We supply drives to builders of industrial robots and handling machines, who bolt them to their own axes.
They need a brushed DC servo motor with a tachogenerator, to run on the four-quadrant amplifiers in their cabinets.

1. Volume: 3,000 a year.
2. Rating: 1.46 Nm continuous and 3000 rpm, both ways, on 78 V and 7.1 A, in still air of 40 °C. Peak torque for acceleration: 7 Nm.
3. Speed signal: 6 V per 1000 rpm, with no play between rotor and signal.
4. Rotor inertia: at most 0.0004 kg m².
5. Machine side: IEC 60072 face FT65, with a 50 mm spigot 2.5 mm high and four M5 threads on a 65 mm circle. The output shaft is 11 mm in diameter, reaches 30 mm from the face and has a 4 mm key.
6. Rear: a free 6 mm shaft end, at least 14 mm long, for the customer's encoder.
7. Shaft loads: 134 N radially, 17 mm ahead of the face, at full speed; 180 N pushed toward the motor when a coupling is fitted.
8. Room: body within 100 mm diameter. Local projections, cables apart, stay within 70 mm of the axis. At most 230 mm behind the face, rear shaft end included.
9. Mass: at most 4 kg.
10. Dust and splashed water: IP54.
11. All brushes must be changeable from outside, with the motor still bolted on and coupled.
12. A power lead and a screened signal lead, each at least 1 m long, with bare ends.

The maker has a general machine shop with presses, grinding, winding, painting and assembly. It buys from foundries, forges, moulders of plastics and rubber, sheet-metal and powder-metal firms, platers and the usual component trade.

**Design reasoning**

**What the axis asks**

Power is 1.46 Nm × 314 rad/s = 459 W. At 7.1 A the motor needs about 0.21 Nm/A, so the peak of 7 Nm takes 34 A at most. The radial 134 N acts 23.5 mm ahead of the front bearing's centre. With 142.5 mm between bearings, the front one carries 134 × 166 / 142.5 = 156 N.

**Decisions**

1. **Armature: 53 mm diameter, 70 mm long.** With 67 mm, 7.1 A would leave 1.41 Nm at full speed, 0.05 Nm short. Torque follows diameter squared times length; inertia follows the fourth power of diameter. At 60 mm the stack shrinks to 55 mm, but inertia rises by 28 percent, from an estimated 0.00038 to 0.00049 kg m², over the limit. At 45 mm the stack needs 97 mm, and the motor outgrows its 230 mm.

2. **Samarium-cobalt magnets.** Ferrite, at about 0.4 T against 1.05 T, needs 2.6 times the pole area: a 184 mm stack. That adds 114 mm, where 15 mm are free. The arcs are 4 mm thick, with 0.5 mm of air to the armature.

3. **Four poles.** Each carries an estimated 1.49 mWb, and half of it returns each way through the yoke: 0.745 mWb / (5.5 × 87 mm²) = 1.56 T in mild steel S235. Two poles would double that flux and ask for an 11 mm wall, about 1 kg more, which breaks the 4 kg limit.

4. **Winding.** Twenty-one slots hold 21 coils of 11 turns, 462 conductors in a wave winding with two paths. That gives 4 × 462 × 0.00149 / (2π × 2) = 0.22 Nm/A, or 1.56 Nm at 7.1 A before friction. Back EMF at 3000 rpm is 69 V; copper and brushes drop about 7 V more, which leaves 2 V of the supply. The stack is skewed by a quarter of a slot pitch, one period of the cogging.

5. **Tie rods between the poles.** Screws through the 5.5 mm yoke wall would leave 0.5 mm beside a 4.5 mm hole. Sintered pads, about 5 mm thick, therefore raise the magnets off the yoke, and two M4 rods pass between poles at 31.5 mm radius, 3 mm clear of the armature. At 2.5 kN each, friction at the joints holds 5000 N × 0.15 × 0.038 m = 28.5 Nm against the 7 Nm peak. The rods are stainless, so the magnets don't pull them aside.

6. **Shaft and bearings.** The shaft is stainless steel 420, hardened and tempered, with 600 MPa yield. Beside the keyway an 8.5 mm round core remains; 7 Nm puts 58 MPa in it. A sealed 6201 in front locates the rotor, with a shoulder and a circlip on each ring. The 180 N push goes through the shaft's circlip and the bearing to a ledge in the front shield. A 6000 behind slides under a wave washer, so heat can lengthen the shaft.

7. **Four radial brush sets.** Brushes reached through the rear end would mean removing the tachogenerator. Radial ones come out under a rubber cover and a screw plug. The winding would run on two brushes, but 7.1 A on 38.6 mm² is 18 A/cm², above the 10 to 12 usual for carbon; four carry 9 A/cm². Each has 7 mm to wear and a brass sleeve that guides it and carries its current.

8. **Tachogenerator on the motor's own shaft.** A unit with its own bearings needs two 7 mm bearings and some 15 mm of coupling: 29 mm, where 15 are free, and the coupling adds twist. Instead a brass hub is locked on a shaft flat by a set screw. Its 21 coils of 100 turns in 0.043 mWb give 4 × 0.000043 × 4200 × 1000 / (60 × 2) = 6 V per 1000 rpm. The Alnico magnets are weakened on test until the output is right. The rear shaft runs through the carrier with a gap of 0.4 mm, which would let splashes in. A V-ring on the shaft covers it: 3.7 mm wide when free and 3 mm as fitted, it presses its lip on the carrier's end, and costs an estimated 1.5 W at full speed.

9. **Leads.** The 7 mm power cable enters between two brushes through a PG9 gland, which seals and grips it. The 4.4 mm screened cable enters through a rubber grommet, with a cable tie inside. Leads are soldered to clips on the bench; the clips are then pushed onto the motor's brush sleeves and the tachogenerator's brush guides. Links to the opposite brushes lie behind lugs, clear of the rotor. Two thin cores of the power cable lead to a thermal switch, bonded to the floor of the brush housing. It is there to stop the amplifier: left at 7.1 A at full speed in still air, that would overheat the winding.

**How each family is made**

- *Front shield, yoke, tachogenerator ring:* turned, since their registers set the air gap. The yoke's keyways are broached.
- *Brush housing:* die-cast A380. The casting forms lugs, bosses and flats; registers, bearing seat and brush windows are then cut. It carries 0.5 mm of stock on both ends and 1.5° draft in its room.
- *Pole pads:* sintered, which forms key and lips in the pressing.
- *Laminations, terminals, clips:* stamped. Both stacks are baked into packs with bonding varnish.
- *Brush holders:* bakelite moulded round the sawn sleeves.
- *Tachogenerator carrier and magnet spacer:* PBT-GF30 mouldings; the carrier's radial holes are cut afterwards.
- *Bought:* magnets, commutators, bearings, brushes, thermal switch, V-ring, gland, fasteners and cable.

**Closing the motor round a strong magnet**

1. Press the stack and its ring on the shaft, slide on the end insulators, then press on the commutator, which the rear one could not pass. Line the slots, wind, solder, varnish, skim and balance; press on the rear bearing.
2. Fit the front bearing and its circlip in the shield, then the armature, the shaft's circlip and the rods.
3. Bond pads and magnets in the yoke and magnetise. Lower the yoke on guide posts, over a 0.35 mm sleeve that keeps magnets and armature apart.
4. Wire the brush housing and lower it; its funnels find the rods. Tighten the nuts.
5. Fit brushes, plugs and covers.
6. Slide on the tachogenerator's armature and lock it. Add its ring and wired carrier, push the V-ring up to the carrier, then fit brushes and caps.
7. Bed the brushes, test and label.

For service, pull a cover, unscrew the plug and lift out the brush with its spring. The tachogenerator's caps turn by hand.

**Check against the brief**

1. Volume: the processes suit 3,000 a year; not costed.
2. Rating: 1.46 Nm is for low speed. There 48 W of loss bring the winding to an estimated 150 °C, to be tested. At 3000 rpm in still air it is **missed**: another 24 W cut torque to about 0.95 Nm, unless the flange draws 0.8 W/K. Then they take only 24 / 314 = 0.08 Nm, which leaves 1.56 − 0.08 = 1.48 Nm at 7.1 A, by calculation. Peak: the shaft and the clamped casing bear 7 Nm; the stack's press fit, the magnets and commutation at 34 A are to be tested.
3. Signal: 6 V per 1000 rpm by calculation, trimmed on test; no play, met.
4. Inertia: 0.00038 kg m² estimated; to be tested.
5. Mounting face and output shaft: met in nominal size, with a 50 × 2.5 mm spigot, four M5 on 65 mm, and an 11 mm shaft that reaches 30 mm and has a 4 mm key. The standard's j6 fits on spigot and shaft aren't in the model yet and must go on the drawings.
6. Rear shaft end: met, 6 mm in diameter and 16 mm long behind the V-ring, where 14 are asked.
7. Shaft loads: met. 156 N is small for a 6201 rated near 7 kN. The 134 N bends the shaft's circlip groove with 134 × 18.5 / 149 = 17 MPa; even four times that at the notch is far below the 300 MPa or so that such steel endures. 180 N is far below its static rating of about 3 kN, and puts only 20 MPa on the 9.2 mm² wall of the shaft's circlip groove.
8. Room: met. The body is 90 mm of 100, the gland reaches 59 mm of 70 from the axis, and the length behind the face is 215 mm of 230.
9. Mass: not shown yet. The pieces sum to about 3.7 kg and the leads add some 0.15 kg, which is too near 4 kg to call before a sample is weighed.
10. IP54: to be tested on the motor body, where the tie-rod nuts and the rear bearing, which is shielded but not sealed, are possible leaks. To be tested at the tachogenerator too: the V-ring's lip, pressed back by 3.7 − 3 = 0.7 mm, closes the running gap round the rear shaft, but the glass-filled carrier may wear it, and the 0.3 mm gaps under the caps are possible leaks.
11. Brush change: met for all eight, which come out radially, clear of face and coupling.
12. Leads: met, about 1.3 m each.

There are three more weak spots, all still open. The thermal switch sits on the housing and feels the winding's heat late, so the amplifier must still cut the 34 A peaks short; until a test has set the switch's temperature, the amplifier alone must limit the continuous current too. The tachogenerator's caps hold on 2.1 mm of full thread and must never see a tool; the label beside them, still blank, has to say so. The power cable is packed at a radius of about 10 mm, which is too tight for use in a machine and may harm it in the box: the hank must be opened to the cable maker's least radius.

**Still to be done**

All four hold up the release:

1. Set the thermal switch's temperature by a heating test at low and at full speed.
2. Ask the buyer whether the axes draw 0.8 W/K; if not, a fan beside the yoke, within 70 mm of the axis, has to be worked out. The model that follows has none. The flux is an estimate and only 2 V are left, so a sample must confirm torque, back EMF, inertia and mass.
3. Test motor body and tachogenerator to IP54. Where they leak, the tie nuts need sealing washers, the rear bearing rubber seals, the caps rubber rings, or the V-ring a steel face to run on.
4. Put the j6 fits on the drawings and the warning about tools on the tachogenerator's label, and open the power cable's hank to the cable maker's least radius.

design.py (build123d, millimetres) builds the pieces and their assembly, and ends with product, the parts list, where each made piece names the folder of its shop programs. Its other words: bodies: what moves as one, the first standing still; joins: how the copies of a body hold; joints: a tree, each at 0 in the pose drawn; cables: drawn only; order: each copy with the way it comes from, and how far; show: about six seconds of the product at work; stands: false if it is held, hung or bolted down; mounted: what a wall, door or bench holds; part_of: the larger machine; in_place: wound, tied or threaded where it sits; carries: the load of its use; yearly: how many are made in a year; spec: the ratings, loads, sizes and flows of such a product; drives: what moves each axis; tools: tool points with their payload; tolerances: datums, sizes and fits that matter, by piece. Part 1 of 3:

FILE: design.py
"""Brushed DC servo motor, 1.46 Nm and 3000 rpm on 78 V, with a tachogenerator of 6 V per 1000 rpm."""

from math import cos, degrees, radians, sin, tan
from types import SimpleNamespace

from build123d import *


# Round pieces are built about z. Names in _AT are stations along the shaft, rearward from the mounting face.
# Angles go round the shaft from the cable gland.

# Fits and edges
PRESS, SLIP, BOND = 0.03, 0.04, 0.06  # on the diameter: a press seat's size over its H7 bore, mean play of a register (H7/g6), room for adhesive
KNURL_PRESS, MOULD_PLAY = 0.06, 0.1  # interference at the crests of a knurl; play of a moulded or sintered key
JOURNAL_FIT, SEAT_FIT, PIN_FIT = 0.005, 0.01, 0.01  # over the nominal size: bearing journals k5, bearing seats H6, dowels and key
EDGE, LEAD_IN, ROOT_R = 0.5, 0.3, 0.4
DRAFT, PUNCH_DRAFT = 1, 7  # of mouldings, and of a step in a sintering punch's face, in degrees
POLES = (45, 135, 225, 315)  # centre lines of the magnets, and of the brushes
SCREW_ANGLES = (90, 270)  # the tie rods and long screws pass between the magnets
KEY_ANGLE = 180  # key, dowels and set screw
DOWEL_D, DOWEL_L, DOWEL_SLIP_D, DOWEL_DEPTH = 2, 6, 2.1, 4  # ISO 2338
YOKE_DOWEL_R, RING_DOWEL_R, RING_DOWEL_IN = 39, 24, 2  # each dowel is shut in between two blind holes

# Front shield
BODY_D, SHIELD_L = 83, 27.5
SPIGOT_D, SPIGOT_L, MOUNT_CIRCLE, MOUNT_D, MOUNT_DEPTH = 50, 2.5, 65, 5, 8  # IEC 60072 face FT65
MOUNT_DRILL, MOUNT_DRILL_DEPTH = 4.2, 10
SHIELD_PLATE, SHIELD_BORE, SHIELD_HOLE = 13.5, 68, 27
REGISTER_L = 3
TIE_R, TIE_D, TIE_PITCH, TIE_L, TIE_HOLE, TIE_ENGAGED = 31.5, 4, 0.7, 148, 4.5, 6.5  # 2.5 kN each
TIE_TAP_DEPTH, TIE_DRILL_DEPTH = 8.5, 10.5
TIE_NUT_AF, TIE_NUT_H = 7, 3.2  # ISO 4032
TIE_WASHER, TACHO_WASHER, WASHER_T = (4.3, 9), (3.2, 7), 0.5  # DIN 137: bore, outside

# Yoke and field
YOKE_AT, YOKE_L = SHIELD_L, 87
YOKE_BORE, YOKE_LAND, YOKE_REGISTER_D = 72, 70, 82  # the poles stop against the land, which is also the front register
AIR_GAP, MAGNET_T, POLE_W, MAGNET_LEAD = 0.5, 4, 26, 0.8  # a pole spans 58 degrees
POLE_KEY_W, POLE_KEY_H, PAD_LIP_W, PAD_LIP_H = 4, 1, 1.5, 1  # keys and lips hold each magnet within 0.2 degrees of its place

# Brush housing
HOUSING_AT = YOKE_AT + YOKE_L - REGISTER_L
HOUSING_D, HOUSING_REAR_D, HOUSING_L, HOUSING_EDGE = 90, 88, 44, 1.5
ROOM_R, ROOM_FLAT, ROOM_L, CORE_DRAFT = 40.5, 38.5, 40, 1.5  # flats thicken the wall at holders and gland
CAST_STOCK, CAST_FILLET, BOSS_DRAFT = 0.5, 1.5, 3
RIB_R, RIB_W = 37, 7  # carries the dowel
HUB_D, HUB_L, HOUSING_HOLE = 33, 7, 18
TIE_POCKET_D, TIE_POCKET_DEPTH, TIE_PAD_W = 11, 5, 16  # takes a nut driver
FUNNEL_D, FUNNEL_DEPTH = 8.5, 2.5  # finds the end of a tie rod
LUG_D, LUG_L, LUG_FILLET, LUGS = 4, 4.5, 0.8, ((21.5, 105), (24.1, 180), (21.5, 255))  # radius, angle: they pinch the links against the hub
SHOULDER_L = 2  # centres the tachogenerator
BRUSH_Z, RECESS_D, RECESS_R = 20, 27, 42
GLAND_Z, GLAND_FACE_D, GLAND_FACE_R = 16, 22, 43.2
GLAND_THREAD, GLAND_PITCH, GLAND_THREAD_L = 15.2, 1.411, 6  # PG9 to DIN 40430
GLAND_AF, GLAND_HEX_L, GLAND_NUT_D, GLAND_L, GLAND_SEAL_D, GLAND_TURN = 18, 3, 16.5, 16, 12, 15
GLAND_GROOVE_D, GLAND_GROOVE_W = 9.5, 0.8  # in the face of its seal
GLAND_NECK_D, GLAND_BORE, GLAND_SEAL_Z = 14, 9.5, 7
BRUSH_AT, GLAND_AT = HOUSING_AT + BRUSH_Z, HOUSING_AT + GLAND_Z
SWITCH_R, SWITCH_W, SWITCH_T = 30, 10, 5  # the thermal switch, on the floor behind the gland
AXIS_HEIGHT = HOUSING_D / 2

# Bearings: the front one locates the rotor, the rear one slides under a wave washer
FRONT = SimpleNamespace(bore=12, d=32, width=10, ball=6, balls=7, at=1.5)  # 6201
REAR = SimpleNamespace(bore=10, d=26, width=8, ball=4.8, balls=7, at=145)  # 6000
BORE_CLIP = SimpleNamespace(groove_d=33.7, groove_w=1.3, t=1.2, back=3.2, lug=4.8, eye=2.5)  # DIN 472
SHAFT_CLIP = SimpleNamespace(groove_d=11.5, groove_w=1.1, t=1, back=1.8, lug=3.3, eye=1.7)  # DIN 471
WAVE_D, WAVE_BORE, WAVE_T, WAVE_ROOM, WAVE_OVERLAP = 25.4, 20.4, 0.3, 1.5, 0.2
REAR_FLOOR_Z = REAR.at + REAR.width + WAVE_ROOM - HOUSING_AT

# Tachogenerator stator
RING_AT, RING_D, RING_L = HOUSING_AT + HOUSING_L, 52, 27
RING_BORE, RING_REGISTER_D = 44, 49
FLANGE_Z, FLANGE_T, FLANGE_BORE = 21.5, 3, 31
TACHO_POLE_W, TACHO_POLE_L = 17, 10
SPACER_T, SPACER_RIB_W, SPACER_RIB_H, PEG_D, PEG_L, PEG_ANGLES = 2, 1.5, 3, 3, 2.5, (0, 180)
SPACER_FLATS = 42.4  # leaves 0.8 in the ring's bore for a gate's vestige of up to 0.5
CARRIER_AT, CARRIER_L, CARRIER_EDGE = RING_AT + RING_L, 13.5, 0.5
CARRIER_BORE, CARRIER_END, CARRIER_LIP, CARRIER_PLAY, CARRIER_HOLE = 46, 2.5, 2, 0.2, 6.8
LOBE_Z, LOBE_R, CAP_LOBE_W, CABLE_LOBE_W, LOBE_RIB_W, LOBE_BLEND = 4, 27, 12.5, 9, 3.5, 2
LOBE_AT = CARRIER_AT + LOBE_Z
TACHO_SCREW_R, TACHO_SCREW_D, TACHO_SCREW_L, TACHO_SCREW_HOLE = 19, 3, 40, 3.4  # 1.2 kN each, on 4.5 mm of thread
TACHO_POCKET_D, TACHO_POCKET_DEPTH, TACHO_CUP_D, TACHO_CUP_FLOOR = 7.4, 3.5, 10.4, 2.5
POST_D, POST_BORE, POST_L = 5, 3.2, 14  # the screws clamp the ring through these sleeves, which also clock the carrier
POST_AT = CARRIER_AT + CARRIER_L - TACHO_POCKET_DEPTH - POST_L
GUARD_R, GUARD_T, GUARD_H, GUARD_GAP, GUARD_LUG_ARC = 11.2, 1.2, 3, 1.4, 24  # the wall behind which the links are pinched

# Armatures: two-layer wave windings for four poles. The motor's 21 coils of 11 turns in 1.49 mWb a pole give 0.22 Nm/A:
# 1.48 Nm after friction on 7.1 A, and 3000 rpm on 76 V when hot. The brushes short a coil for 21 degrees of the 32 between two poles;
# at 3000 rpm it then makes 1.3 V at most, which their contacts hold off. The tachogenerator's coils, of 100 turns in 0.043 mWb, give 6 V per 1000 rpm.
SLOTS, COIL_SPAN, BAR_SPAN = 21, 5, 10
PITCH = 360 / SLOTS
SHEET_T, SLOT_CORNER = 0.5, 0.3
STACK = SimpleNamespace(at=31, length=70, d=53, bore=15, tooth=3.3, root=15, top=25.4, neck=25.9, mouth=1.8)
TACHO_STACK = SimpleNamespace(at=166, length=8, d=30, bore=11, tooth=1.5, root=9, top=13.8, neck=14.2, mouth=1)
SHEETS, TACHO_SHEETS = round(STACK.length / SHEET_T), round(TACHO_STACK.length / SHEET_T)
SKEW_ANGLE = PITCH / len(POLES)  # over the stack: one period of the cogging, which it cancels
SKEW = SKEW_ANGLE / STACK.length  # degrees a mm
BAR_TURN = (SKEW_ANGLE - PITCH) / 2  # the first bar's angle, which centres each coil between its two bars
STAR_T, STAR_HUB_D, STAR_BORE, STAR_L, STAR_PLAY = 1.2, 21, 18.2, 12, 0.2  # end insulators, on the shaft's collar and the stack ring
LINER_T, LINER_CUFF, LINER_SEAM, WEDGE_T, VARNISH = 0.18, 2, 0.2, 0.5, 0.04
LAYER_R, OVERHANG, END_TURN_L, KNUCKLE_L, WIRE_D = 21, 2.5, 9, 2.5, 0.8
KNUCKLE_SPREAD, KNUCKLE_EDGE, LEAD_BEND_R = 1.2, 1.2, 0.6
END_TURN = ((0, 0, 1), (0.25, 0.18, 1.55), (0.5, 0.5, 1.8), (0.75, 0.82, 1.6), (1, 1, KNUCKLE_SPREAD))  # share of its length, of its angle, and how the wires spread
LINER_R = STACK.top - WEDGE_T - 2 * VARNISH
COIL_R = LINER_R - LINER_T - VARNISH
TACHO_HEAD_L, TACHO_COAT, TACHO_LEAD = 3.5, 0.2, 0.4
COMMUTATOR = SimpleNamespace(at=121, length=22, d=30, bore=12, gap=0.7, core=12.2, foot=10.4, neck_w=1.2, foot_w=1.8, undercut=0.7)
TACHO_COMMUTATOR = SimpleNamespace(at=180, length=11, d=20, bore=10.5, gap=0.4, core=8.5, foot=7.6, neck_w=0.7, foot_w=1, undercut=0.4)
BUSH_D, SKIM = 15, 0.4  # the motor commutator's steel bush; stock on each track's diameter until the armature is finished
BAR_SLOT_W, BAR_SLOT_L, BAR_SLOT_DEPTH = 1, 3, 1.8  # takes two coil ends
BAND_T, BAND_LAP, BAND_RISE, BAND_REACH = 1.2, 2, 4, 2.2
PUTTY_L, PUTTY_W, PUTTY_T = 5, 3, 1.4

# Shaft and tachogenerator hub
OUTPUT_D, OUTPUT_L, STUB_D, STUB_L = 11, 30, 6, 16
SEAL_W, SEAL_BODY_D, SEAL_LIP_D = 3, 10, 11.6  # V-ring as fitted, between the carrier and the free shaft end
KEY_W, KEY_L, KEY_AT, KEYWAY_DEPTH = 4, 20, -17, 2.5  # DIN 6885 A
HUB_STOP, HUB_STOP_EDGE = SPIGOT_L + 1.5, 0.1  # the shoulder stops a hub clear of the spigot
COLLAR_D, STACK_RING_BORE, TACHO_SEAT_D, FLAT_R, FLAT_L = 18, 14, 8, 3.5, 4
STACK_END = STACK.at + STACK.length
TACHO_HUB_AT, TACHO_COLLAR_D, TACHO_COLLAR_L, TACHO_SHOULDER_D = 157, 16, 6, 14
SET_SCREW_D, SET_SCREW_L = 3, 4
SET_SCREW_AT = TACHO_HUB_AT + TACHO_COLLAR_L / 2
TACHO_HUB_END = TACHO_COMMUTATOR.at + TACHO_COMMUTATOR.length
SHAFT_END = CARRIER_AT + CARRIER_L + SEAL_W + STUB_L
SHAFT_STEPS = [  # diameter, from, to
    (OUTPUT_D, -OUTPUT_L, -HUB_STOP),
    (FRONT.bore + JOURNAL_FIT, -HUB_STOP, FRONT.at + FRONT.width),
    (COLLAR_D, FRONT.at + FRONT.width, STACK.at),
    (STACK.bore + KNURL_PRESS, STACK.at, STACK_END - SHEET_T),
    (STACK_RING_BORE + PRESS, STACK_END - SHEET_T, COMMUTATOR.at),
    (COMMUTATOR.bore + PRESS, COMMUTATOR.at, REAR.at),
    (REAR.bore + JOURNAL_FIT, REAR.at, TACHO_HUB_AT),
    (TACHO_SEAT_D - SLIP / 2, TACHO_HUB_AT, TACHO_HUB_END),
    (STUB_D, TACHO_HUB_END, SHAFT_END),
]
RELIEF_W, RELIEF_DEPTH = SHAFT_CLIP.groove_w, 0.15  # run-outs for the grinding wheel
SHAFT_RELIEFS = [(SHAFT_STEPS[1][0], SHAFT_STEPS[1][2] - RELIEF_W), *[step[:2] for step in SHAFT_STEPS[3:]]]
TACHO_HUB_STEPS = [
    (TACHO_COLLAR_D, 0, TACHO_COLLAR_L),
    (TACHO_SHOULDER_D, TACHO_COLLAR_L, TACHO_STACK.at - TACHO_HUB_AT),
    (TACHO_STACK.bore - BOND, TACHO_STACK.at - TACHO_HUB_AT, TACHO_COMMUTATOR.at - TACHO_HUB_AT),
    (TACHO_COMMUTATOR.bore - BOND, TACHO_COMMUTATOR.at - TACHO_HUB_AT, TACHO_HUB_END - TACHO_HUB_AT),
]

# Motor brush gear, from the floor of its recess outward
BRUSH_A, BRUSH_T, BRUSH_L, BRUSH_PLAY = 10, 4, 18, 0.1  # IEC 60136 section
NIB_D, NIB_L = 2.8, 1.5
BRAID = SimpleNamespace(d=0.9, length=19, coil_r=0.9, turns=3)  # 0.5 mm2; its slack follows 7 mm of wear
SLEEVE_WALL, SLEEVE_L, SLEEVE_TOP = 1, 27.5, 2
NOTCH_Z, NOTCH_W, NOTCH_DEPTH = 8, 4, 0.4
HOLDER_A, HOLDER_T, HOLDER_CORNER = 16, 10, 3  # its window in the housing
HOLDER_L, HOLDER_SEAT_L, HEAD_D, HEAD_L, HEAD_FLOOR = 17, 3, 20, 9, 1.8
HOLDER_BOND, NECK_D, NECK_L = 0.15, 18.8, 1.5  # room for adhesive round a moulding; the cover's bead lies in the neck
PLUG_D, PLUG_PITCH, PLUG_L, NOSE_D, NOSE_L, DRIVER_SLOT, DRIVER_SLOT_L = 16, 1, 6.3, 13, 2.5, 1.5, 12
TERMINAL_T, TERMINAL_L, TAB_GAP, TAB_W, TAB_L, TAB_TAPER = 0.5, 12, 4.2, 3.5, 5.5, 1.2
SPRING = SimpleNamespace(d=3.7, wire=0.35, coils=22, free=24, fitted=RECESS_R + SLEEVE_TOP - COMMUTATOR.d / 2 - BRUSH_L)  # 2.1 N, and 1 N after 7 mm of wear
CLIP = SimpleNamespace(r=22, t=0.6, band=4.6, grip=BRUSH_T + 2 * (SLEEVE_WALL - NOTCH_DEPTH), front=7, rear=6.2, hook=2.2, bite=30, tag=6.5, eye_at=4.3, eye=1.8)
CLIP_FLARE, CLIP_SET = 45, 3  # degrees; the legs are bent so much further than they sit
CLIP_BEND, CLIP_PLAY = 2, 0.4  # inner radius in thicknesses; play in its notch
COVER_D, COVER_H, COVER_CROWN, COVER_EDGE, COVER_FLATS, COVER_RIM = 25, 11.2, 45, 3, 22, 2
COVER_LIP_D, COVER_LIP_H = 25.6, 1
COVER_STRETCH = 0.8

# Tachogenerator brush gear, from the top of its lobe outward
CAP_D, CAP_RIM, CAP_TOP_D, CAP_H, CAP_DISH_D, CAP_DISH = 13.5, 2.3, 7.5, 5.3, 6, 0.25
CAP_GAP, CAP_DEPTH, CAP_PITCH = 0.3, 3.8, 0.5  # the gap lets the cap tighten on the terminal, never on the lobe
TACHO_BRUSH_L, CONTACT_D, CONTACT_T = 10, 5.2, 0.3
TACHO_BRAID = SimpleNamespace(d=0.5, length=16, coil_r=0.7, turns=2.75)  # its slack follows 4 mm of wear
GUIDE_D, GUIDE_DEPTH, GUIDE_SQUARE, GUIDE_THREAD_TOP, GUIDE_RELIEF = 6, 16, 3, 3.3, 1
GUIDE_FLANGE_D, GUIDE_FLANGE_T, GUIDE_FLATS, GUIDE_POCKET_L, GUIDE_POCKET_DEPTH = 8, 0.8, 6.1, 11, 1
GUIDE_SHANK_D, GUIDE_SEAT_DEPTH, GUIDE_RAMP = 5.8, 5, 0.5
GUIDE_TOP, GUIDE_CHAMFER = CAP_GAP + CAP_DEPTH - CONTACT_T, (GUIDE_D - CONTACT_D) / 2
TACHO_SPRING = SimpleNamespace(d=2.7, wire=0.25, coils=30, free=18, fitted=LOBE_R + GUIDE_TOP - TACHO_COMMUTATOR.d / 2 - TACHO_BRUSH_L)  # 0.55 N, and 0.25 N after 4 mm of wear
TACHO_CLIP = SimpleNamespace(r=17, t=0.2, band=3, grip=5.3, front=2.65, rear=0.6, hook=1, bite=25, tag=3.2, eye_at=1.7, eye=0.8)

# Cables and labels
POWER_D, POWER_CORE_D, POWER_WIRE_D, SIGNAL_D, SIGNAL_CORE_D, SCREEN_D = 7, 2.6, 1.5, 4.4, 1.5, 0.7
GROMMET_D, GROMMET_BEND_R, GROMMET_BEND, GROMMET_ROOT, GROMMET_LEAN = 6.6, 13, 60, 1, 148
GROMMET_FLANGE_D, GROMMET_FLANGE_T, GROMMET_NECK_L = 7.6, 1, 4.5
CABLE_TIE_W, CABLE_TIE_T, CABLE_TIE_HEAD, CABLE_TIE_HEAD_H = 2.5, 1, 4.5, 3.5
CABLE_TIE_R = LOBE_R - GROMMET_NECK_L - GROMMET_FLANGE_T - CABLE_TIE_HEAD / 2
POWER_HANK, POWER_HANK_D, POWER_TURNS = (89, -3, 110), 21, ((-3.2, -5), (3.2, 3))  # each turn of its band: shift, slant
SIGNAL_HANK, SIGNAL_HANK_D, SIGNAL_TURNS = (115, -59, 8.9), 14.8, ((-3, 12), (3.8, -12))
STRAP_W, STRAP_T, TIE_BAND_W, TIE_BAND_LEAN, TIE_BAND_SLANT = 8, 0.5, 4, 22, -16
LABEL_W, LABEL_L, LABEL_T, LABEL_CORNER = 16, 48, 0.2, 2
YOKE_LABELS, RING_LABEL = ((36.5, -3.5), (98.5, 8.5)), (168, 3)  # station, angle

ON_BASE = (Align.CENTER, Align.CENTER, Align.MIN)
UNDER_TOP = (Align.CENTER, Align.CENTER, Align.MAX)


def polar(r, angle, z=0):
    return (r * cos(radians(angle)), r * sin(radians(angle)), z)


def radial(r, angle, z):
    """The plane that looks outward at that place, with its x along the shaft."""
    return Plane(polar(r, angle, z), x_dir=(0, 0, 1), z_dir=polar(1, angle))


def across(z, angle=0):
    """The plane square to the shaft at z, turned by the angle."""
    return Plane((0, 0, z), x_dir=polar(1, angle), z_dir=(0, 0, 1))


def rims(part, *places):
    """The round edges at each (diameter, z)."""
    circles = part.edges().filter_by(GeomType.CIRCLE)
    return [e for e in circles for d, z in places if abs(2 * e.radius - d) < 1e-3 and (e.arc_center - Vector(0, 0, z)).length < 1e-3]


def stepped(steps, bore=0):
    """Half the section of a stepped shaft."""
    return [(bore / 2, steps[0][1]), *[(d / 2, z) for d, *ends in steps for z in ends], (bore / 2, steps[-1][2])]


# ---------------------------------------------------------------- frame


def make_front_shield():
    end, register = SHIELD_L + REGISTER_L, YOKE_LAND - SLIP
    seat, shoulder = FRONT.d + SEAT_FIT, FRONT.at + FRONT.width
    with BuildPart() as shield:
        with BuildSketch(Plane.XZ):
            Polygon(*stepped([(SPIGOT_D, -SPIGOT_L, 0), (BODY_D, 0, SHIELD_L), (register, SHIELD_L, end)]), align=None)
            Polygon(*stepped([(seat, -SPIGOT_L, shoulder), (SHIELD_HOLE, shoulder, SHIELD_PLATE), (SHIELD_BORE, SHIELD_PLATE, end)]), align=None, mode=Mode.SUBTRACT)
        revolve(axis=Axis.Z)
        chamfer(rims(shield, (SPIGOT_D, -SPIGOT_L), (seat, -SPIGOT_L), (BODY_D, 0)), EDGE)
        chamfer(rims(shield, (BODY_D, SHIELD_L), (register, end)), LEAD_IN)
        with Locations((0, 0, FRONT.at)):
            Cylinder(BORE_CLIP.groove_d / 2, BORE_CLIP.groove_w, align=UNDER_TOP, mode=Mode.SUBTRACT)
        with Locations(*[polar(MOUNT_CIRCLE / 2, a) for a in POLES]):
            Cylinder(MOUNT_D / 2, MOUNT_DEPTH, align=ON_BASE, mode=Mode.SUBTRACT)
            Cylinder(MOUNT_DRILL / 2, MOUNT_DRILL_DEPTH, align=ON_BASE, mode=Mode.SUBTRACT)
        with Locations(*[polar(TIE_R, a, SHIELD_PLATE) for a in SCREW_ANGLES]):
            Cylinder(TIE_D / 2, TIE_TAP_DEPTH, align=UNDER_TOP, mode=Mode.SUBTRACT)
            Cylinder((TIE_D - TIE_PITCH) / 2, TIE_DRILL_DEPTH, align=UNDER_TOP, mode=Mode.SUBTRACT)
            Cone(TIE_D / 2, TIE_D / 2 + LEAD_IN, LEAD_IN, align=UNDER_TOP, mode=Mode.SUBTRACT)
        with Locations(polar(YOKE_DOWEL_R, KEY_ANGLE, SHIELD_L)):
            Cylinder(DOWEL_D / 2, DOWEL_DEPTH, align=UNDER_TOP, mode=Mode.SUBTRACT)
    return shield.part


def make_yoke():
    """The keyways for the poles lie where the wall carries least flux; the dowel holes are drilled from the ends, between two of them."""
    register, step, land = YOKE_REGISTER_D - SLIP, YOKE_L - REGISTER_L - EDGE, STACK.at - YOKE_AT
    with BuildPart() as yoke:
        with BuildSketch(Plane.XZ):
            Polygon(*stepped([(BODY_D, 0, step), (register, step, YOKE_L)]), align=None)
            Polygon(*stepped([(YOKE_LAND, 0, land), (YOKE_BORE, land, YOKE_L)]), align=None, mode=Mode.SUBTRACT)
        revolve(axis=Axis.Z)
        chamfer(rims(yoke, (BODY_D, 0), (YOKE_LAND, 0), (YOKE_BORE, YOKE_L)), EDGE)
        chamfer(rims(yoke, (register, YOKE_L)), LEAD_IN)
        with BuildSketch():
            with PolarLocations(YOKE_BORE / 2 + POLE_KEY_H, len(POLES), POLES[0]):
                Rectangle(POLE_KEY_W, POLE_KEY_W, align=(Align.MAX, Align.CENTER))
        extrude(amount=YOKE_L, mode=Mode.SUBTRACT)
        with Locations(*[polar(YOKE_DOWEL_R, KEY_ANGLE, z) for z in (0, YOKE_L)]):
            Cylinder(DOWEL_SLIP_D / 2, 2 * DOWEL_DEPTH, mode=Mode.SUBTRACT)
    return yoke.part


def pole_section(inner_r, outer_r, width):
    with BuildSketch() as section:
        Circle(outer_r)
        Circle(inner_r, mode=Mode.SUBTRACT)
        Rectangle(width, outer_r + 1, align=(Align.CENTER, Align.MIN), mode=Mode.INTERSECT)
    return section.sketch.rotate(Axis.Z, -90)


def make_pole_pad():
    """Raises a magnet off the yoke, which deepens the space between the poles. Lips locate the magnet on three sides, and a key clocks the pad."""
    seat, back, length = STACK.d / 2 + AIR_GAP + MAGNET_T + BOND / 2, (YOKE_BORE - BOND) / 2, STACK.length + PAD_LIP_W
    with BuildPart() as pad:
        extrude(pole_section(seat - PAD_LIP_H, back, POLE_W + MOULD_PLAY + 2 * PAD_LIP_W), length)
        extrude(pole_section(STACK.d / 2, seat, POLE_W + MOULD_PLAY), STACK.length, mode=Mode.SUBTRACT)
        with BuildSketch():
            with Locations((back - MOULD_PLAY, 0)):
                Trapezoid(POLE_KEY_W - MOULD_PLAY, POLE_KEY_H, 90 - PUNCH_DRAFT, rotation=-90, align=(Align.CENTER, Align.MIN))
        extrude(amount=length)
    return pad.part


def make_magnet():
    """Magnetised radially once it is bonded in, north and south in turn. Its ends lead the armature in."""
    bore = STACK.d + 2 * AIR_GAP
    with BuildPart() as magnet:
        extrude(pole_section(bore / 2, bore / 2 + MAGNET_T, POLE_W), STACK.length)
        chamfer(rims(magnet, (bore, 0), (bore, STACK.length)), MAGNET_LEAD)
    return magnet.part


def cast_boss(d, height, blend):
    """Hangs from the housing's floor."""
    root = d + 2 * height * tan(radians(BOSS_DRAFT))
    with BuildPart() as boss:
        Cone(d / 2, root / 2, height, align=UNDER_TOP)
        Cylinder(root / 2 + 2 * blend, blend, align=ON_BASE)
        fillet(rims(boss, (root, 0)), blend)
    return boss.part


def housing_casting():
    """The brush housing as it leaves the die, with stock on both ends, in the bearing seat and in the nuts' pockets."""
    rear, hub_z = HOUSING_L + CAST_STOCK, ROOM_L - HUB_L
    pad, lug = cast_boss(TIE_PAD_W, TIE_POCKET_DEPTH, CAST_FILLET), cast_boss(LUG_D, LUG_L, LUG_FILLET)
    with BuildPart() as pocket:
        mouth = TIE_POCKET_D / 2 - CAST_STOCK / 2
        Cone(mouth - TIE_POCKET_DEPTH * tan(radians(BOSS_DRAFT)), mouth, TIE_POCKET_DEPTH, align=UNDER_TOP)
        fillet(pocket.edges().group_by(Axis.Z)[0], 2 * ROOT_R)
    with BuildPart() as room:
        with BuildSketch(Plane.XZ) as section:
            Polygon((0, -CAST_STOCK), (ROOM_R, -CAST_STOCK), (ROOM_R - ROOM_L * tan(radians(CORE_DRAFT)), ROOM_L),
                    (HUB_D / 2 + HUB_L * tan(radians(BOSS_DRAFT)), ROOM_L), (HUB_D / 2, hub_z), (0, hub_z), align=None)
            fillet(section.vertices().group_by(Axis.Y)[-1], CAST_FILLET)
        revolve(axis=Axis.Z)
        with Locations(*[radial(ROOM_FLAT, a, 0) for a in (0, *POLES)]):
            Box(3 * ROOM_L, ROOM_R, ROOM_R, rotation=(0, CORE_DRAFT, 0), align=ON_BASE, mode=Mode.SUBTRACT)
        with Locations(*[polar(TIE_R + CAST_FILLET, a, ROOM_L) for a in SCREW_ANGLES]):
            add(pad, mode=Mode.SUBTRACT)
        with Locations(*[polar(TIE_R, a, ROOM_L - TIE_POCKET_DEPTH) for a in SCREW_ANGLES]):
            Cone(FUNNEL_D / 2, FUNNEL_D / 2 - FUNNEL_DEPTH, FUNNEL_DEPTH, align=ON_BASE)
        with Locations(*[polar(r, a, ROOM_L) for r, a in LUGS]):
            add(lug, mode=Mode.SUBTRACT)
        with Locations(polar(RIB_R + RIB_W / 2, KEY_ANGLE, REGISTER_L - CAST_STOCK)):
            Cone(RIB_W / 2, RIB_W / 2 + ROOM_L * tan(radians(CORE_DRAFT)), ROOM_L, align=ON_BASE, mode=Mode.SUBTRACT)
    with BuildPart() as casting:
        with BuildSketch(Plane.XZ):
            Polygon((0, -CAST_STOCK), (HOUSING_D / 2, -CAST_STOCK), (HOUSING_REAR_D / 2, rear), (RING_BORE / 2 + 2 * CAST_STOCK, rear),
                    (RING_BORE / 2 + CAST_STOCK, rear + SHOULDER_L), (0, rear + SHOULDER_L), align=None)
        revolve(axis=Axis.Z)
        fillet(rims(casting, (HOUSING_REAR_D, rear)), HOUSING_EDGE)
        fillet(rims(casting, (RING_BORE + 4 * CAST_STOCK, rear)), 2 * ROOT_R)
        add(room.part, mode=Mode.SUBTRACT)
        with BuildSketch(Plane.XZ):
            seat, hole, floor = REAR.d / 2 - CAST_STOCK, HOUSING_HOLE / 2 - CAST_STOCK, REAR_FLOOR_Z - CAST_STOCK
            lean = CAST_STOCK / 2
            Polygon((0, hub_z), (seat + lean, hub_z), (seat - lean, floor), (hole + lean, floor), (hole - lean, rear + SHOULDER_L), (0, rear + SHOULDER_L), align=None)
        revolve(axis=Axis.Z, mode=Mode.SUBTRACT)
        fillet(rims(casting, (2 * (seat - lean), floor)), 2 * ROOT_R)
        with Locations(*[polar(TIE_R, a, rear) for a in SCREW_ANGLES]):
            add(pocket.part, mode=Mode.SUBTRACT)
    return casting.part


def holder_section(grow):
    """The window whose flats keep a brush holder square to the bars."""
    with BuildSketch() as section:
        RectangleRounded(HOLDER_A + 2 * grow, HOLDER_T + 2 * grow, HOLDER_CORNER + grow)
    return section.sketch


def make_brush_housing():
    end, shoulder, seat, hub_z = HOUSING_L + SHOULDER_L, RING_BORE - SLIP, REAR.d + SEAT_FIT, ROOM_L - HUB_L
    casting = housing_casting()
    with BuildPart() as housing:
        add(casting)
        with BuildSketch(Plane.XZ):
            Polygon((0, 0), (HOUSING_D / 2 - EDGE, 0), (HOUSING_D / 2 + EDGE, 2 * EDGE), (HOUSING_D / 2 + EDGE, HOUSING_L), (shoulder / 2, HOUSING_L), (shoulder / 2, end), (0, end), align=None)
            Polygon(*stepped([(YOKE_REGISTER_D, 0, REGISTER_L), (seat, REGISTER_L, REAR_FLOOR_Z), (HOUSING_HOLE, REAR_FLOOR_Z, end)]), align=None, mode=Mode.SUBTRACT)
        revolve(axis=Axis.Z, mode=Mode.INTERSECT)
        chamfer(rims(housing, (YOKE_REGISTER_D, 0), (seat, hub_z)), EDGE)
        chamfer(rims(housing, (shoulder, end)), LEAD_IN)
        with Locations(*[radial(RECESS_R, a, BRUSH_Z) for a in POLES]):
            Cylinder(RECESS_D / 2, HEAD_L, align=ON_BASE, mode=Mode.SUBTRACT)
        for grow, depth, taper in ((0, HEAD_L, 0), (LEAD_IN, LEAD_IN, 45)):
            for angle in POLES:
                extrude(radial(RECESS_R, angle, BRUSH_Z) * holder_section(grow), -depth, taper=taper, mode=Mode.SUBTRACT)
        with Locations(radial(GLAND_FACE_R, 0, GLAND_Z)):
            Cylinder(GLAND_FACE_D / 2, GLAND_HEX_L, align=ON_BASE, mode=Mode.SUBTRACT)
            Cylinder(GLAND_THREAD / 2, GLAND_THREAD_L, align=UNDER_TOP, mode=Mode.SUBTRACT)
        with Locations(*[polar(TIE_R, a, HOUSING_L) for a in SCREW_ANGLES]):
            CounterBoreHole(TIE_HOLE / 2, TIE_POCKET_D / 2, TIE_POCKET_DEPTH, HOUSING_L - hub_z)
        with Locations(*[polar(TACHO_SCREW_R, a, end) for a in SCREW_ANGLES]):
            Hole(TACHO_SCREW_D / 2, end - hub_z)
        with Locations(polar(YOKE_DOWEL_R, KEY_ANGLE, REGISTER_L)):
            Cylinder(DOWEL_D / 2, DOWEL_DEPTH, align=ON_BASE, mode=Mode.SUBTRACT)
        with Locations(polar(RING_DOWEL_R, KEY_ANGLE, HOUSING_L)):
            Hole(DOWEL_D / 2, RING_DOWEL_IN + EDGE)
    return housing.part


# ---------------------------------------------------------------- armature


def make_shaft():
    """The straight knurl under the stack, whose crests are ground to size, is drawn plain"""
    with BuildPart() as shaft:
        with BuildSketch(Plane.XZ):
            Polygon(*stepped(SHAFT_STEPS), align=None)
            with Locations((SHAFT_CLIP.groove_d / 2, FRONT.at)):
                Rectangle(1, SHAFT_CLIP.groove_w, align=(Align.MIN, Align.MAX), mode=Mode.SUBTRACT)
            with Locations(*[(d / 2 - RELIEF_DEPTH, z) for d, z in SHAFT_RELIEFS]):
                Rectangle(1, RELIEF_W, align=Align.MIN, mode=Mode.SUBTRACT)
        revolve(axis=Axis.Z)
        chamfer(rims(shaft, (OUTPUT_D, -OUTPUT_L), (STUB_D, SHAFT_END)), EDGE)
        chamfer(rims(shaft, *[(d, end) for d, _, end in SHAFT_STEPS[3:-1]]), LEAD_IN)
        chamfer(rims(shaft, SHAFT_STEPS[1][:2]), HUB_STOP_EDGE)
        with BuildSketch(radial(OUTPUT_D / 2, KEY_ANGLE, KEY_AT)):
            SlotOverall(KEY_L, KEY_W)
        extrude(amount=-KEYWAY_DEPTH, mode=Mode.SUBTRACT)
        with Locations(radial(FLAT_R, KEY_ANGLE, SET_SCREW_AT)):
            Box(FLAT_L, TACHO_SEAT_D, 1, align=ON_BASE, mode=Mode.SUBTRACT)
    return shaft.part


def tube(d, bore, length, edge=LEAD_IN):
    """With a lead-in at both ends of its bore."""
    with BuildPart() as part:
        Cylinder(d / 2, length, align=ON_BASE)
        Hole(bore / 2)
        chamfer(rims(part, (bore, 0), (bore, length)), edge)
    return part.part


def make_stack_ring():
    """Pressed on behind the stack, which it holds against the shaft's collar."""
    return tube(COLLAR_D, STACK_RING_BORE, STAR_L)


def slot_side(stack, x, inset=0):
    """Half the width of a slot at x from the axis, between teeth with parallel sides."""
    half = radians(PITCH / 2)
    return x * tan(half) - (stack.tooth / 2 + inset) / cos(half)


def both_sides(half):
    return [(x, -y) for x, y in half] + half[::-1]


def slot_outline(stack):
    return both_sides([(stack.root, slot_side(stack, stack.root)), (stack.top, slot_side(stack, stack.top)),
                       (stack.neck, stack.mouth / 2), (stack.d / 2 + SHEET_T, stack.mouth / 2)])


def slot_part(stack, inner, outer, inset, spread=1):
    """The corners of what fills a slot between two distances from the axis."""
    return both_sides([(x, spread * slot_side(stack, x, inset)) for x in (inner, outer)])


def lamination_face(stack):
    with BuildSketch() as slot:
        Polygon(*slot_outline(stack), align=None)
        fillet(slot.vertices().filter_by_position(Axis.X, 0, stack.top), SLOT_CORNER)
    with BuildSketch() as face:
        Circle(stack.d / 2)
        Circle(stack.bore / 2, mode=Mode.SUBTRACT)
        with PolarLocations(0, SLOTS):
            add(slot.sketch, mode=Mode.SUBTRACT)
    return face.sketch


def make_lamination():
    with BuildPart() as lamination:
        extrude(lamination_face(STACK), SHEET_T)
    return lamination.part


def make_end_insulator():
    """A star that keeps the end turns off the teeth, with a tube that keeps them off the shaft."""
    with BuildPart() as star:
        with BuildSketch():
            Circle(STACK.top)
            with PolarLocations(0, SLOTS):
                Polygon(*slot_part(STACK, STACK.root - STAR_PLAY, STACK.d / 2, -STAR_PLAY), align=None, mode=Mode.SUBTRACT)
        extrude(amount=STAR_T)
        lean = STAR_L * tan(radians(DRAFT)) * 0.6
        bore = STAR_BORE / 2
        Cone(STAR_HUB_D / 2, STAR_HUB_D / 2 - lean, STAR_L, align=ON_BASE)
        Cone(bore + lean, bore, STAR_L, align=ON_BASE, mode=Mode.SUBTRACT)
        chamfer(rims(star, (2 * bore, STAR_L)), LEAD_IN)
    return star.part


def skewed(overhang):
    """Planes along a slot, which turns with the stack's skew."""
    stations = [-overhang + (STACK.length + 2 * overhang) * k / 3 for k in range(4)]
    return [across(z, z * SKEW) for z in stations]


def make_slot_liner():
    """Its edges are folded over the coils after winding; the wedge laps their seam by 1.9 mm each way."""
    outside = slot_part(STACK, STACK.root + VARNISH, LINER_R, VARNISH)
    inside = slot_part(STACK, STACK.root + VARNISH + LINER_T, LINER_R - LINER_T, VARNISH + LINER_T)
    with BuildSketch() as section:
        Polygon(*outside, align=None)
        chamfer(section.vertices().group_by(Axis.X)[0], LINER_T)
        Polygon(*inside, align=None, mode=Mode.SUBTRACT)
        with Locations((LINER_R, 0)):
            Rectangle(4 * LINER_T, LINER_SEAM, mode=Mode.SUBTRACT)
    with BuildPart() as liner:
        loft([plane * section.sketch for plane in skewed(LINER_CUFF)])
    return liner.part


def make_slot_wedge():
    with BuildSketch() as section:
        Polygon(*slot_part(STACK, LINER_R + VARNISH, STACK.top - VARNISH, 2 * VARNISH), align=None)
    with BuildPart() as wedge:
        loft([plane * section.sketch for plane in skewed(LINER_CUFF)])
    return wedge.part


def layer_section(inner, outer, spread=1):
    """The eleven wires of one coil side, drawn as one bundle"""
    with BuildSketch() as section:
        Polygon(*slot_part(STACK, inner, outer, LINER_T + 1.5 * VARNISH, spread), align=None)
    return section.sketch


def make_coil():
    """One side lies at the top of a slot, the other at the bottom of the fifth slot on; its ends go to bars ten apart."""
    bottom_r = STACK.root + LINER_T + 2 * VARNISH
    middle = COIL_SPAN * PITCH / 2
    ends = ((-OVERHANG, -1), (STACK.length + OVERHANG, 1))
    with BuildPart() as coil:
        for inner, outer, slot in ((LAYER_R + LINER_T, COIL_R, 0), (bottom_r, LAYER_R, COIL_SPAN * PITCH)):
            loft([Rot(0, 0, slot) * (plane * layer_section(inner, outer)) for plane in skewed(OVERHANG)])
            for z, way in ends:
                loft([across(z + way * END_TURN_L * along, z * SKEW + slot + (middle - slot) * about) * layer_section(inner, outer, spread)
                      for along, about, spread in END_TURN])
        for z, way in ends:
            knuckle = across(z + way * END_TURN_L, z * SKEW + middle) * layer_section(bottom_r, COIL_R, KNUCKLE_SPREAD)
            extrude(knuckle, KNUCKLE_L, dir=(0, 0, way))
            fillet(coil.edges().group_by(Axis.Z)[-(way > 0)].sort_by(SortBy.LENGTH)[:2], KNUCKLE_EDGE)
        start_z, bar_z = STACK.length + OVERHANG + END_TURN_L + KNUCKLE_L, COMMUTATOR.at - STACK.at
        start = (STACK.length + OVERHANG) * SKEW + middle
        floor = COMMUTATOR.d / 2 - BAR_SLOT_DEPTH
        for from_r, to_r, way in ((COIL_R - 2, floor + 1.6 * WIRE_D, -1), (bottom_r + 2, floor + WIRE_D / 2, 1)):
            bar = middle + SKEW_ANGLE / 2 + way * BAR_SPAN * PITCH / 2
            spiral = [polar(from_r + (to_r - from_r) * k / 4, start + (bar - start) * k / 4, start_z + WIRE_D + (bar_z - start_z - 2 * WIRE_D) * k / 4) for k in range(5)]
            with BuildLine() as lead:
                FilletPolyline(polar(from_r, start, start_z - 1), *spiral, polar(to_r, bar, bar_z + BAR_SLOT_L - WIRE_D), radius=LEAD_BEND_R)
            with BuildSketch(Plane(lead.line @ 0, z_dir=lead.line % 0)):
                RegularPolygon(WIRE_D / 2, 6)  # round wire
            sweep(path=lead.line)
    return coil.part


def bar_section(commutator):
    """A copper bar, with the dovetail that anchors it in the core."""
    c, half = commutator, radians(PITCH / 2)
    flank = [(x, x * tan(half) - c.gap / 2 / cos(half)) for x in (c.core, c.d / 2 + 1)]
    with BuildSketch() as section:
        Polygon(*both_sides([(c.foot, c.foot_w / 2), (c.core, c.neck_w / 2), *flank]), align=None)
        with Locations(Rot(0, 0, 180)):
            Circle(c.d / 2, mode=Mode.INTERSECT)
    return section.sketch


def core_of(commutator, bore):
    """The phenolic round the bars' dovetails, drawn in one with its glass rings and the undercut mica between the bars"""
    c, bar = commutator, bar_section(commutator)
    with BuildPart() as core:
        with BuildSketch():
            Circle(c.d / 2 - c.undercut)
            Circle(bore / 2, mode=Mode.SUBTRACT)
            with PolarLocations(0, SLOTS):
                add(bar, mode=Mode.SUBTRACT)
        extrude(amount=c.length)
    return core.part


def make_commutator_bar():
    """As skimmed on the finished armature."""
    with BuildPart() as bar:
        extrude(bar_section(COMMUTATOR), COMMUTATOR.length)
        with BuildSketch():
            with Locations((COMMUTATOR.d / 2, 0)):
                SlotOverall(2 * BAR_SLOT_DEPTH, BAR_SLOT_W)
        extrude(amount=BAR_SLOT_L, mode=Mode.SUBTRACT)
    return bar.part


def make_commutator_core():
    return core_of(COMMUTATOR, BUSH_D)


def make_commutator_bush():
    """Its H7 bore takes the press fit, which strains the phenolic round it by 0.2 percent at most."""
    return tube(BUSH_D, COMMUTATOR.bore, COMMUTATOR.length)


def make_lead_band():
    """Glass cord wound over the coil ends where they enter the bars."""
    r = COMMUTATOR.d / 2
    with BuildPart() as band:
        with BuildSketch(Plane.XZ):
            Polygon((r, BAND_LAP), (r, 0), (r + BAND_RISE, -BAND_REACH), (r + BAND_RISE + BAND_T, BAND_T / 2 - BAND_REACH),
                    (r + BAND_T, BAND_T / 2), (r + BAND_T, BAND_LAP), align=None)
        revolve(axis=Axis.Z)
    return band.part


def make_balance_putty():
    with BuildPart() as putty:
        with BuildSketch():
            SlotOverall(PUTTY_L, PUTTY_W, rotation=90)
        extrude(amount=PUTTY_T)
        fillet(putty.edges().group_by(Axis.Z)[-1], 1)
    return putty.part


# ---------------------------------------------------------------- motor brush gear


def make_brush_sleeve():
    """Guides the brush and carries its current; the outer notch keys it into the holder against the plug's thrust, and the inner two seat the clip."""
    with BuildPart() as sleeve:
        with BuildSketch():
            RectangleRounded(BRUSH_A + 2 * SLEEVE_WALL, BRUSH_T + 2 * SLEEVE_WALL, SLEEVE_WALL)
        extrude(amount=-SLEEVE_L)
        Box(BRUSH_A, BRUSH_T, SLEEVE_L, align=UNDER_TOP, mode=Mode.SUBTRACT)
        with Locations((0, BRUSH_T / 2 + SLEEVE_WALL, -NOTCH_Z)):
            Box(2 * BRUSH_A, 2 * NOTCH_DEPTH, NOTCH_W, mode=Mode.SUBTRACT)
        with Locations((0, 0, CLIP.r - RECESS_R - SLEEVE_TOP)), GridLocations(0, BRUSH_T + 2 * SLEEVE_WALL, 1, 2):
            Box(2 * BRUSH_A, 2 * NOTCH_DEPTH, CLIP.band + CLIP_PLAY, mode=Mode.SUBTRACT)
    return sleeve.part


def make_brush_holder():
    """Its flats clock it in the housing and take the plug's torque; the face under its neck keeps it upright."""
    slope = tan(radians(DRAFT))
    top, seat, sleeve = HEAD_D / 2 - HEAD_L * slope, holder_section(-HOLDER_BOND / 2), make_brush_sleeve()
    with BuildPart() as holder:
        with BuildSketch(Plane.XZ):
            Polygon((0, 0), (NECK_D / 2 - NECK_L * slope, 0), (NECK_D / 2, NECK_L), (HEAD_D / 2, NECK_L),
                    (top, HEAD_L), (PLUG_D / 2, HEAD_L), (PLUG_D / 2, HEAD_FLOOR), (0, HEAD_FLOOR), align=None)
        revolve(axis=Axis.Z)
        extrude(seat, -HOLDER_SEAT_L)
        extrude(holder.faces().sort_by(Axis.Z)[0], HOLDER_L - HOLDER_SEAT_L, taper=DRAFT)
        chamfer([*holder.faces().sort_by(Axis.Z)[0].edges(), *rims(holder, (2 * top, HEAD_L))], EDGE)
        with Locations((0, 0, SLEEVE_TOP)):
            add(sleeve, mode=Mode.SUBTRACT)
            Box(BRUSH_A, BRUSH_T, SLEEVE_L, align=UNDER_TOP, mode=Mode.SUBTRACT)
    return holder.part


def clip_corners(clip):
    """The middle line of half a clip: back, leg, hook and tag."""
    back = Vector(-clip.front - clip.t / 2, (clip.grip + clip.t) / 2)
    knee = Vector(clip.rear, back.Y)
    nose = knee + Vector(polar(clip.hook, -clip.bite))
    return [back, knee, nose, nose + Vector(polar(clip.tag, CLIP_FLARE))]


def clip_eye(clip, side):
    """The plane of the hole in one of its tags."""
    at = clip_corners(clip)[2] + Vector(polar(clip.eye_at, CLIP_FLARE))
    return Plane((at.X, side * at.Y), z_dir=polar(1, side * (CLIP_FLARE + 90)))


def clip_of(clip):
    """A push-on terminal. The leads are hooked and soldered in its two eyes on the bench; its tags lead it on, and its hooks snap in behind."""
    corners = [(p.X, p.Y) for p in clip_corners(clip)[::-1]]
    with BuildPart() as part:
        with BuildSketch():
            with BuildLine():
                FilletPolyline(*both_sides(corners), radius=(CLIP_BEND + 0.5) * clip.t)
            trace(line_width=clip.t)
        extrude(amount=clip.band / 2, both=True)
        with Locations(clip_eye(clip, 1), clip_eye(clip, -1)):
            Cylinder(clip.eye / 2, 2 * clip.t, mode=Mode.SUBTRACT)
    return part.part


def make_brush_clip():
    return clip_of(CLIP)


def braid_line(braid, start, end, steps=8):
    """From a brush's back to the top of its terminal: straight at both ends, and coiled loosely inside the spring between them."""
    count, low, high = round(braid.turns * steps), start + braid.d / 2, end - 1.5 * braid.d
    coil = [polar(braid.coil_r * min(1, k / 3, (count - k) / 3), 360 * k / steps, low + (high - low) * k / count) for k in range(1, count)]
    points = [(0, 0, start - braid.d), (0, 0, start), *coil, (0, 0, end - braid.d), (0, 0, end)]
    return Edge.make_spline([Vector(p) for p in points], [Vector(0, 0, 1)] * 2, scale=False)


def braid_of(braid, start, end):
    path = braid_line(braid, start, end)
    with BuildPart() as part:
        with BuildSketch(Plane.XY.offset(start - braid.d)):
            Circle(braid.d / 2)
        sweep(path=path)
    return part.part


def make_brush():
    """Bedded to the commutator; the nib seats the spring."""
    braid = braid_of(BRAID, BRUSH_L + NIB_L, BRUSH_L + SPRING.fitted + TERMINAL_T)
    with BuildPart() as brush:
        with Locations((0, 0, BRUSH_L)):
            Box(BRUSH_A - BRUSH_PLAY, BRUSH_T - BRUSH_PLAY, BRUSH_L + 1, align=UNDER_TOP)
            Cylinder(NIB_D / 2, NIB_L, align=ON_BASE)
        with Locations((0, 0, -COMMUTATOR.d / 2)):
            Cylinder(COMMUTATOR.d / 2, BRUSH_A, rotation=(0, 90, 0), mode=Mode.SUBTRACT)
        add(braid)
    return brush.part


def make_brush_spring():
    with BuildPart() as spring:
        with BuildSketch():
            Circle(SPRING.d / 2)
            Circle(SPRING.d / 2 - SPRING.wire, mode=Mode.SUBTRACT)
        extrude(amount=SPRING.fitted)
    return spring.part

def make_brush_terminal():
    """Lies across the sleeve's end; two pointed tabs enter it before the plug's thread bites, seat the spring and keep the braid from twisting."""
    with BuildPart() as terminal:
        with BuildSketch(Plane.XZ) as channel:
            with Locations((0, TERMINAL_T)):
                Rectangle(TAB_GAP + 2 * TERMINAL_T, TAB_L + TERMINAL_T, align=(Align.CENTER, Align.MAX))
            Rectangle(TAB_GAP, TAB_L, align=(Align.CENTER, Align.MAX), mode=Mode.SUBTRACT)
            fillet(channel.vertices().group_by(Axis.Y)[1], TERMINAL_T)
            fillet(channel.vertices().group_by(Axis.Y)[-1], 2 * TERMINAL_T)
        extrude(amount=TAB_W / 2, both=True)
        chamfer(terminal.edges().filter_by(Axis.X).group_by(Axis.Z)[0], TAB_TAPER)
        with BuildSketch():
            RectangleRounded(TAB_GAP - 3 * TERMINAL_T, TERMINAL_L, TERMINAL_T)
        extrude(amount=TERMINAL_T)
        Hole((BRAID.d + 2 * BRUSH_PLAY) / 2)
    return terminal.part


def make_brush_plug():
    """Clamps the terminal on the sleeve; 1 Nm on its slot loads the short, fine thread with 4 MPa."""
    with BuildPart() as plug:
        with BuildSketch(Plane.XZ):
            Polygon(*stepped([(NOSE_D, 0, NOSE_L), (PLUG_D, NOSE_L, PLUG_L)]), align=None)
        revolve(axis=Axis.Z)
        chamfer(rims(plug, (PLUG_D, NOSE_L)), EDGE)
        with BuildSketch(Plane.XY.offset(PLUG_L)):
            SlotOverall(DRIVER_SLOT_L, DRIVER_SLOT)
        extrude(amount=-DRIVER_SLOT, mode=Mode.SUBTRACT)
    return plug.part


def make_brush_cover():
    """A rubber cap, crowned like the housing, with a sealing lip and two finger flats; it is stretched over the holder's head, and its bead catches behind it."""
    with BuildPart() as cover:
        Cylinder(COVER_D / 2, COVER_H + 1, align=ON_BASE)
        with Locations((0, 0, COVER_H - COVER_CROWN)):
            Cylinder(COVER_CROWN, 2 * COVER_D, rotation=(0, 90, 0), mode=Mode.INTERSECT)
        fillet(cover.faces().sort_by(Axis.Z)[-1].edges(), COVER_EDGE)
        with Locations((0, 0, COVER_RIM)), PolarLocations(COVER_FLATS / 2, 2):
            Box(COVER_D, COVER_D, COVER_H, align=(Align.MIN, Align.CENTER, Align.MIN), mode=Mode.SUBTRACT)
        Cylinder(COVER_LIP_D / 2, COVER_LIP_H, align=ON_BASE)
        bead, grip = (NECK_D - COVER_STRETCH) / 2, (HEAD_D - COVER_STRETCH) / 2
        top = grip - HEAD_L * tan(radians(DRAFT))
        with BuildSketch(Plane.XZ):
            Polygon((0, 0), (bead + EDGE, 0), (bead, EDGE), (bead, NECK_L - LEAD_IN), (grip, NECK_L),
                    (top, HEAD_L - EDGE), (top - EDGE, HEAD_L), (0, HEAD_L), align=None)
        revolve(axis=Axis.Z, mode=Mode.SUBTRACT)
    return cover.part


# ---------------------------------------------------------------- tachogenerator


def make_tacho_ring():
    seat = FLANGE_Z + FLANGE_T
    with BuildPart() as ring:
        with BuildSketch(Plane.XZ):
            Rectangle(RING_D / 2, RING_L, align=Align.MIN)
            Polygon(*stepped([(RING_BORE, 0, FLANGE_Z), (FLANGE_BORE, FLANGE_Z, seat), (RING_REGISTER_D, seat, RING_L)]), align=None, mode=Mode.SUBTRACT)
        revolve(axis=Axis.Z)
        chamfer(rims(ring, (RING_BORE, 0), (RING_D, 0), (RING_REGISTER_D, RING_L), (RING_D, RING_L)), LEAD_IN)
        with Locations(*[polar(TACHO_SCREW_R, a, seat) for a in SCREW_ANGLES]):
            CounterBoreHole(TACHO_SCREW_HOLE / 2, (POST_D + SLIP) / 2, RING_AT + seat - POST_AT, FLANGE_T)
        with Locations(*[polar(TACHO_SCREW_R, a, seat) for a in PEG_ANGLES]):
            Hole(PEG_D / 2, FLANGE_T)
        with Locations(polar(RING_DOWEL_R, KEY_ANGLE)):
            Cylinder(DOWEL_SLIP_D / 2, DOWEL_L - RING_DOWEL_IN + EDGE, align=ON_BASE, mode=Mode.SUBTRACT)
    return ring.part


def make_tacho_spacer():
    """Pegged to the ring's flange, it keeps the magnets off that steel, and clocks each between two ribs. It is gated on one of two flats, and fits either way round."""
    outside, bore, pocket = RING_BORE - CARRIER_PLAY, FLANGE_BORE + 2 * EDGE, TACHO_POLE_W + MOULD_PLAY
    ribs = pole_section(bore / 2 + EDGE, outside / 2 - EDGE, pocket + 2 * SPACER_RIB_W) - Rectangle(outside, pocket)
    with BuildPart() as spacer:
        Cylinder(outside / 2, SPACER_T, align=ON_BASE)
        Hole(bore / 2)
        chamfer(rims(spacer, (outside, SPACER_T)), EDGE)
        Box(SPACER_FLATS, RING_D, SPACER_T, align=ON_BASE, mode=Mode.INTERSECT)
        for angle in POLES:
            extrude(Rot(0, 0, angle) * ribs, SPACER_RIB_H, dir=(0, 0, -1))
        with Locations(*[polar(TACHO_SCREW_R, a, SPACER_T) for a in SCREW_ANGLES]):
            Hole((TACHO_SCREW_HOLE + CARRIER_PLAY) / 2)
        with Locations(*[polar(TACHO_SCREW_R, a, SPACER_T) for a in PEG_ANGLES]):
            Cylinder((PEG_D - MOULD_PLAY) / 2, PEG_L, align=ON_BASE)
        chamfer(spacer.edges().group_by(Axis.Z)[-1], LEAD_IN)
    return spacer.part


def make_tacho_magnet():
    """Magnetised in the ring, north and south in turn, and weakened until the output is 6 V per 1000 rpm."""
    with BuildPart() as magnet:
        extrude(pole_section(TACHO_STACK.d / 2 + AIR_GAP, (RING_BORE - BOND) / 2, TACHO_POLE_W), TACHO_POLE_L)
    return magnet.part


def lobe_outline(width):
    """A round-ended pad that blends into a rib to the carrier's end; both narrow rearward, for draft."""
    slope = tan(radians(DRAFT))
    with BuildSketch() as outline:
        with Locations((LOBE_Z, 0)):
            Circle(width / 2)
        split(bisect_by=Plane.YZ.offset(LOBE_Z))
        Polygon(*both_sides([(0, width / 2 + LOBE_Z * slope), (LOBE_Z, width / 2)]), align=None)
        Polygon(*both_sides([(0, LOBE_RIB_W / 2 + CARRIER_L * slope), (CARRIER_L, LOBE_RIB_W / 2)]), align=None)
        fillet(outline.vertices().filter_by_position(Axis.X, LOBE_Z + 1, CARRIER_L - 1), LOBE_BLEND)
    return outline.sketch


def carrier_moulding():
    """The brush carrier before its five radial holes and the guides' pockets are cut."""
    slope = tan(radians(DRAFT))
    lip, floor, rear_r = (RING_REGISTER_D - CARRIER_PLAY) / 2, CARRIER_L - CARRIER_END, RING_D / 2 - CARRIER_L * slope
    floor_r = CARRIER_BORE / 2 - (floor + CARRIER_LIP) * slope
    with BuildPart() as carrier:
        for angle, width in ((0, CABLE_LOBE_W), *[(a, CAP_LOBE_W) for a in POLES]):
            extrude(radial(CARRIER_BORE / 2, angle, 0) * lobe_outline(width), LOBE_R)
        Cone(LOBE_R + LOBE_Z * slope, LOBE_R - (CARRIER_L - LOBE_Z) * slope, CARRIER_L, align=ON_BASE, rotation=(0, 0, KEY_ANGLE), mode=Mode.INTERSECT)
        with BuildSketch(Plane.XZ):
            Polygon((0, -CARRIER_LIP), (lip, -CARRIER_LIP), (lip, 0), (RING_D / 2, 0), (rear_r, CARRIER_L - CARRIER_EDGE),
                    (rear_r - CARRIER_EDGE, CARRIER_L), (0, CARRIER_L), align=None)
        revolve(axis=Axis.Z)
        with Locations((0, 0, -CARRIER_LIP)):
            Cone(CARRIER_BORE / 2, floor_r, floor + CARRIER_LIP, align=ON_BASE, mode=Mode.SUBTRACT)
        fillet(rims(carrier, (2 * floor_r, floor)), 1)
        chamfer(rims(carrier, (2 * lip, -CARRIER_LIP)), LEAD_IN)
        for r, arc in ((GUARD_R, 360), (GUARD_R + GUARD_T + GUARD_GAP, GUARD_LUG_ARC)):
            with BuildSketch(Plane.XZ.rotated((0, 0, KEY_ANGLE - arc / 2))):
                with Locations((r + GUARD_T / 2, floor)):
                    Trapezoid(GUARD_T, GUARD_H, 90 - DRAFT, rotation=180, align=(Align.CENTER, Align.MIN))
            revolve(axis=Axis.Z, revolution_arc=arc)
        seat = CARRIER_L - TACHO_POCKET_DEPTH
        for d, start, end, mode in ((TACHO_CUP_D, seat - TACHO_CUP_FLOOR, floor + 1, Mode.ADD), (TACHO_POCKET_D, seat, CARRIER_L, Mode.SUBTRACT),
                                    (POST_D + MOULD_PLAY, seat, seat - TACHO_CUP_FLOOR, Mode.SUBTRACT)):
            with Locations(*[Plane(polar(TACHO_SCREW_R, a, start), z_dir=(0, 0, end - start)) for a in SCREW_ANGLES]):
                Cone(d / 2, d / 2 + abs(end - start) * slope, abs(end - start), align=ON_BASE, mode=mode)
        Hole(CARRIER_HOLE / 2)
    return carrier.part


def make_tacho_carrier():
    moulding = carrier_moulding()
    with BuildPart() as carrier:
        add(moulding)
        with Locations(*[radial(LOBE_R, a, LOBE_Z) for a in (0, *POLES)]):
            Hole(GUIDE_D / 2, GUIDE_D)
        with BuildSketch(*[radial(LOBE_R, a, LOBE_Z) for a in POLES]):
            SlotOverall(GUIDE_POCKET_L, GUIDE_FLATS + MOULD_PLAY, rotation=90)
        extrude(amount=GUIDE_POCKET_DEPTH, both=True, mode=Mode.SUBTRACT)
    return carrier.part


def make_tacho_hub():
    length = TACHO_HUB_END - TACHO_HUB_AT
    with BuildPart() as hub:
        with BuildSketch(Plane.XZ):
            Polygon(*stepped(TACHO_HUB_STEPS, TACHO_SEAT_D), align=None)
        revolve(axis=Axis.Z)
        chamfer(rims(hub, (TACHO_COLLAR_D, 0), (TACHO_SEAT_D, 0), (TACHO_HUB_STEPS[-1][0], length)), LEAD_IN)
        with Locations(radial(0, KEY_ANGLE, TACHO_COLLAR_L / 2)):
            Cylinder(SET_SCREW_D / 2, TACHO_COLLAR_D, align=ON_BASE, mode=Mode.SUBTRACT)
    return hub.part


def make_tacho_lamination():
    with BuildPart() as lamination:
        extrude(lamination_face(TACHO_STACK), SHEET_T)
    return lamination.part


def make_tacho_coat():
    """Epoxy powder, fused onto both ends of the stack and the walls of its slots; the hub and the rim stay bare."""
    s, sheet = TACHO_STACK, lamination_face(TACHO_STACK)
    with BuildSketch() as slot:
        Polygon(*slot_outline(s), align=None)
        offset(amount=-TACHO_COAT, kind=Kind.INTERSECTION)
    with BuildPart() as coat:
        with BuildSketch(Plane.XY.offset(-TACHO_COAT)):
            Circle(s.d / 2 - TACHO_COAT)
            Circle(TACHO_SHOULDER_D / 2 + TACHO_COAT, mode=Mode.SUBTRACT)
            with PolarLocations(0, SLOTS):
                add(slot.sketch, mode=Mode.SUBTRACT)
        extrude(amount=s.length + 2 * TACHO_COAT)
        extrude(sheet, s.length, mode=Mode.SUBTRACT)
    return coat.part
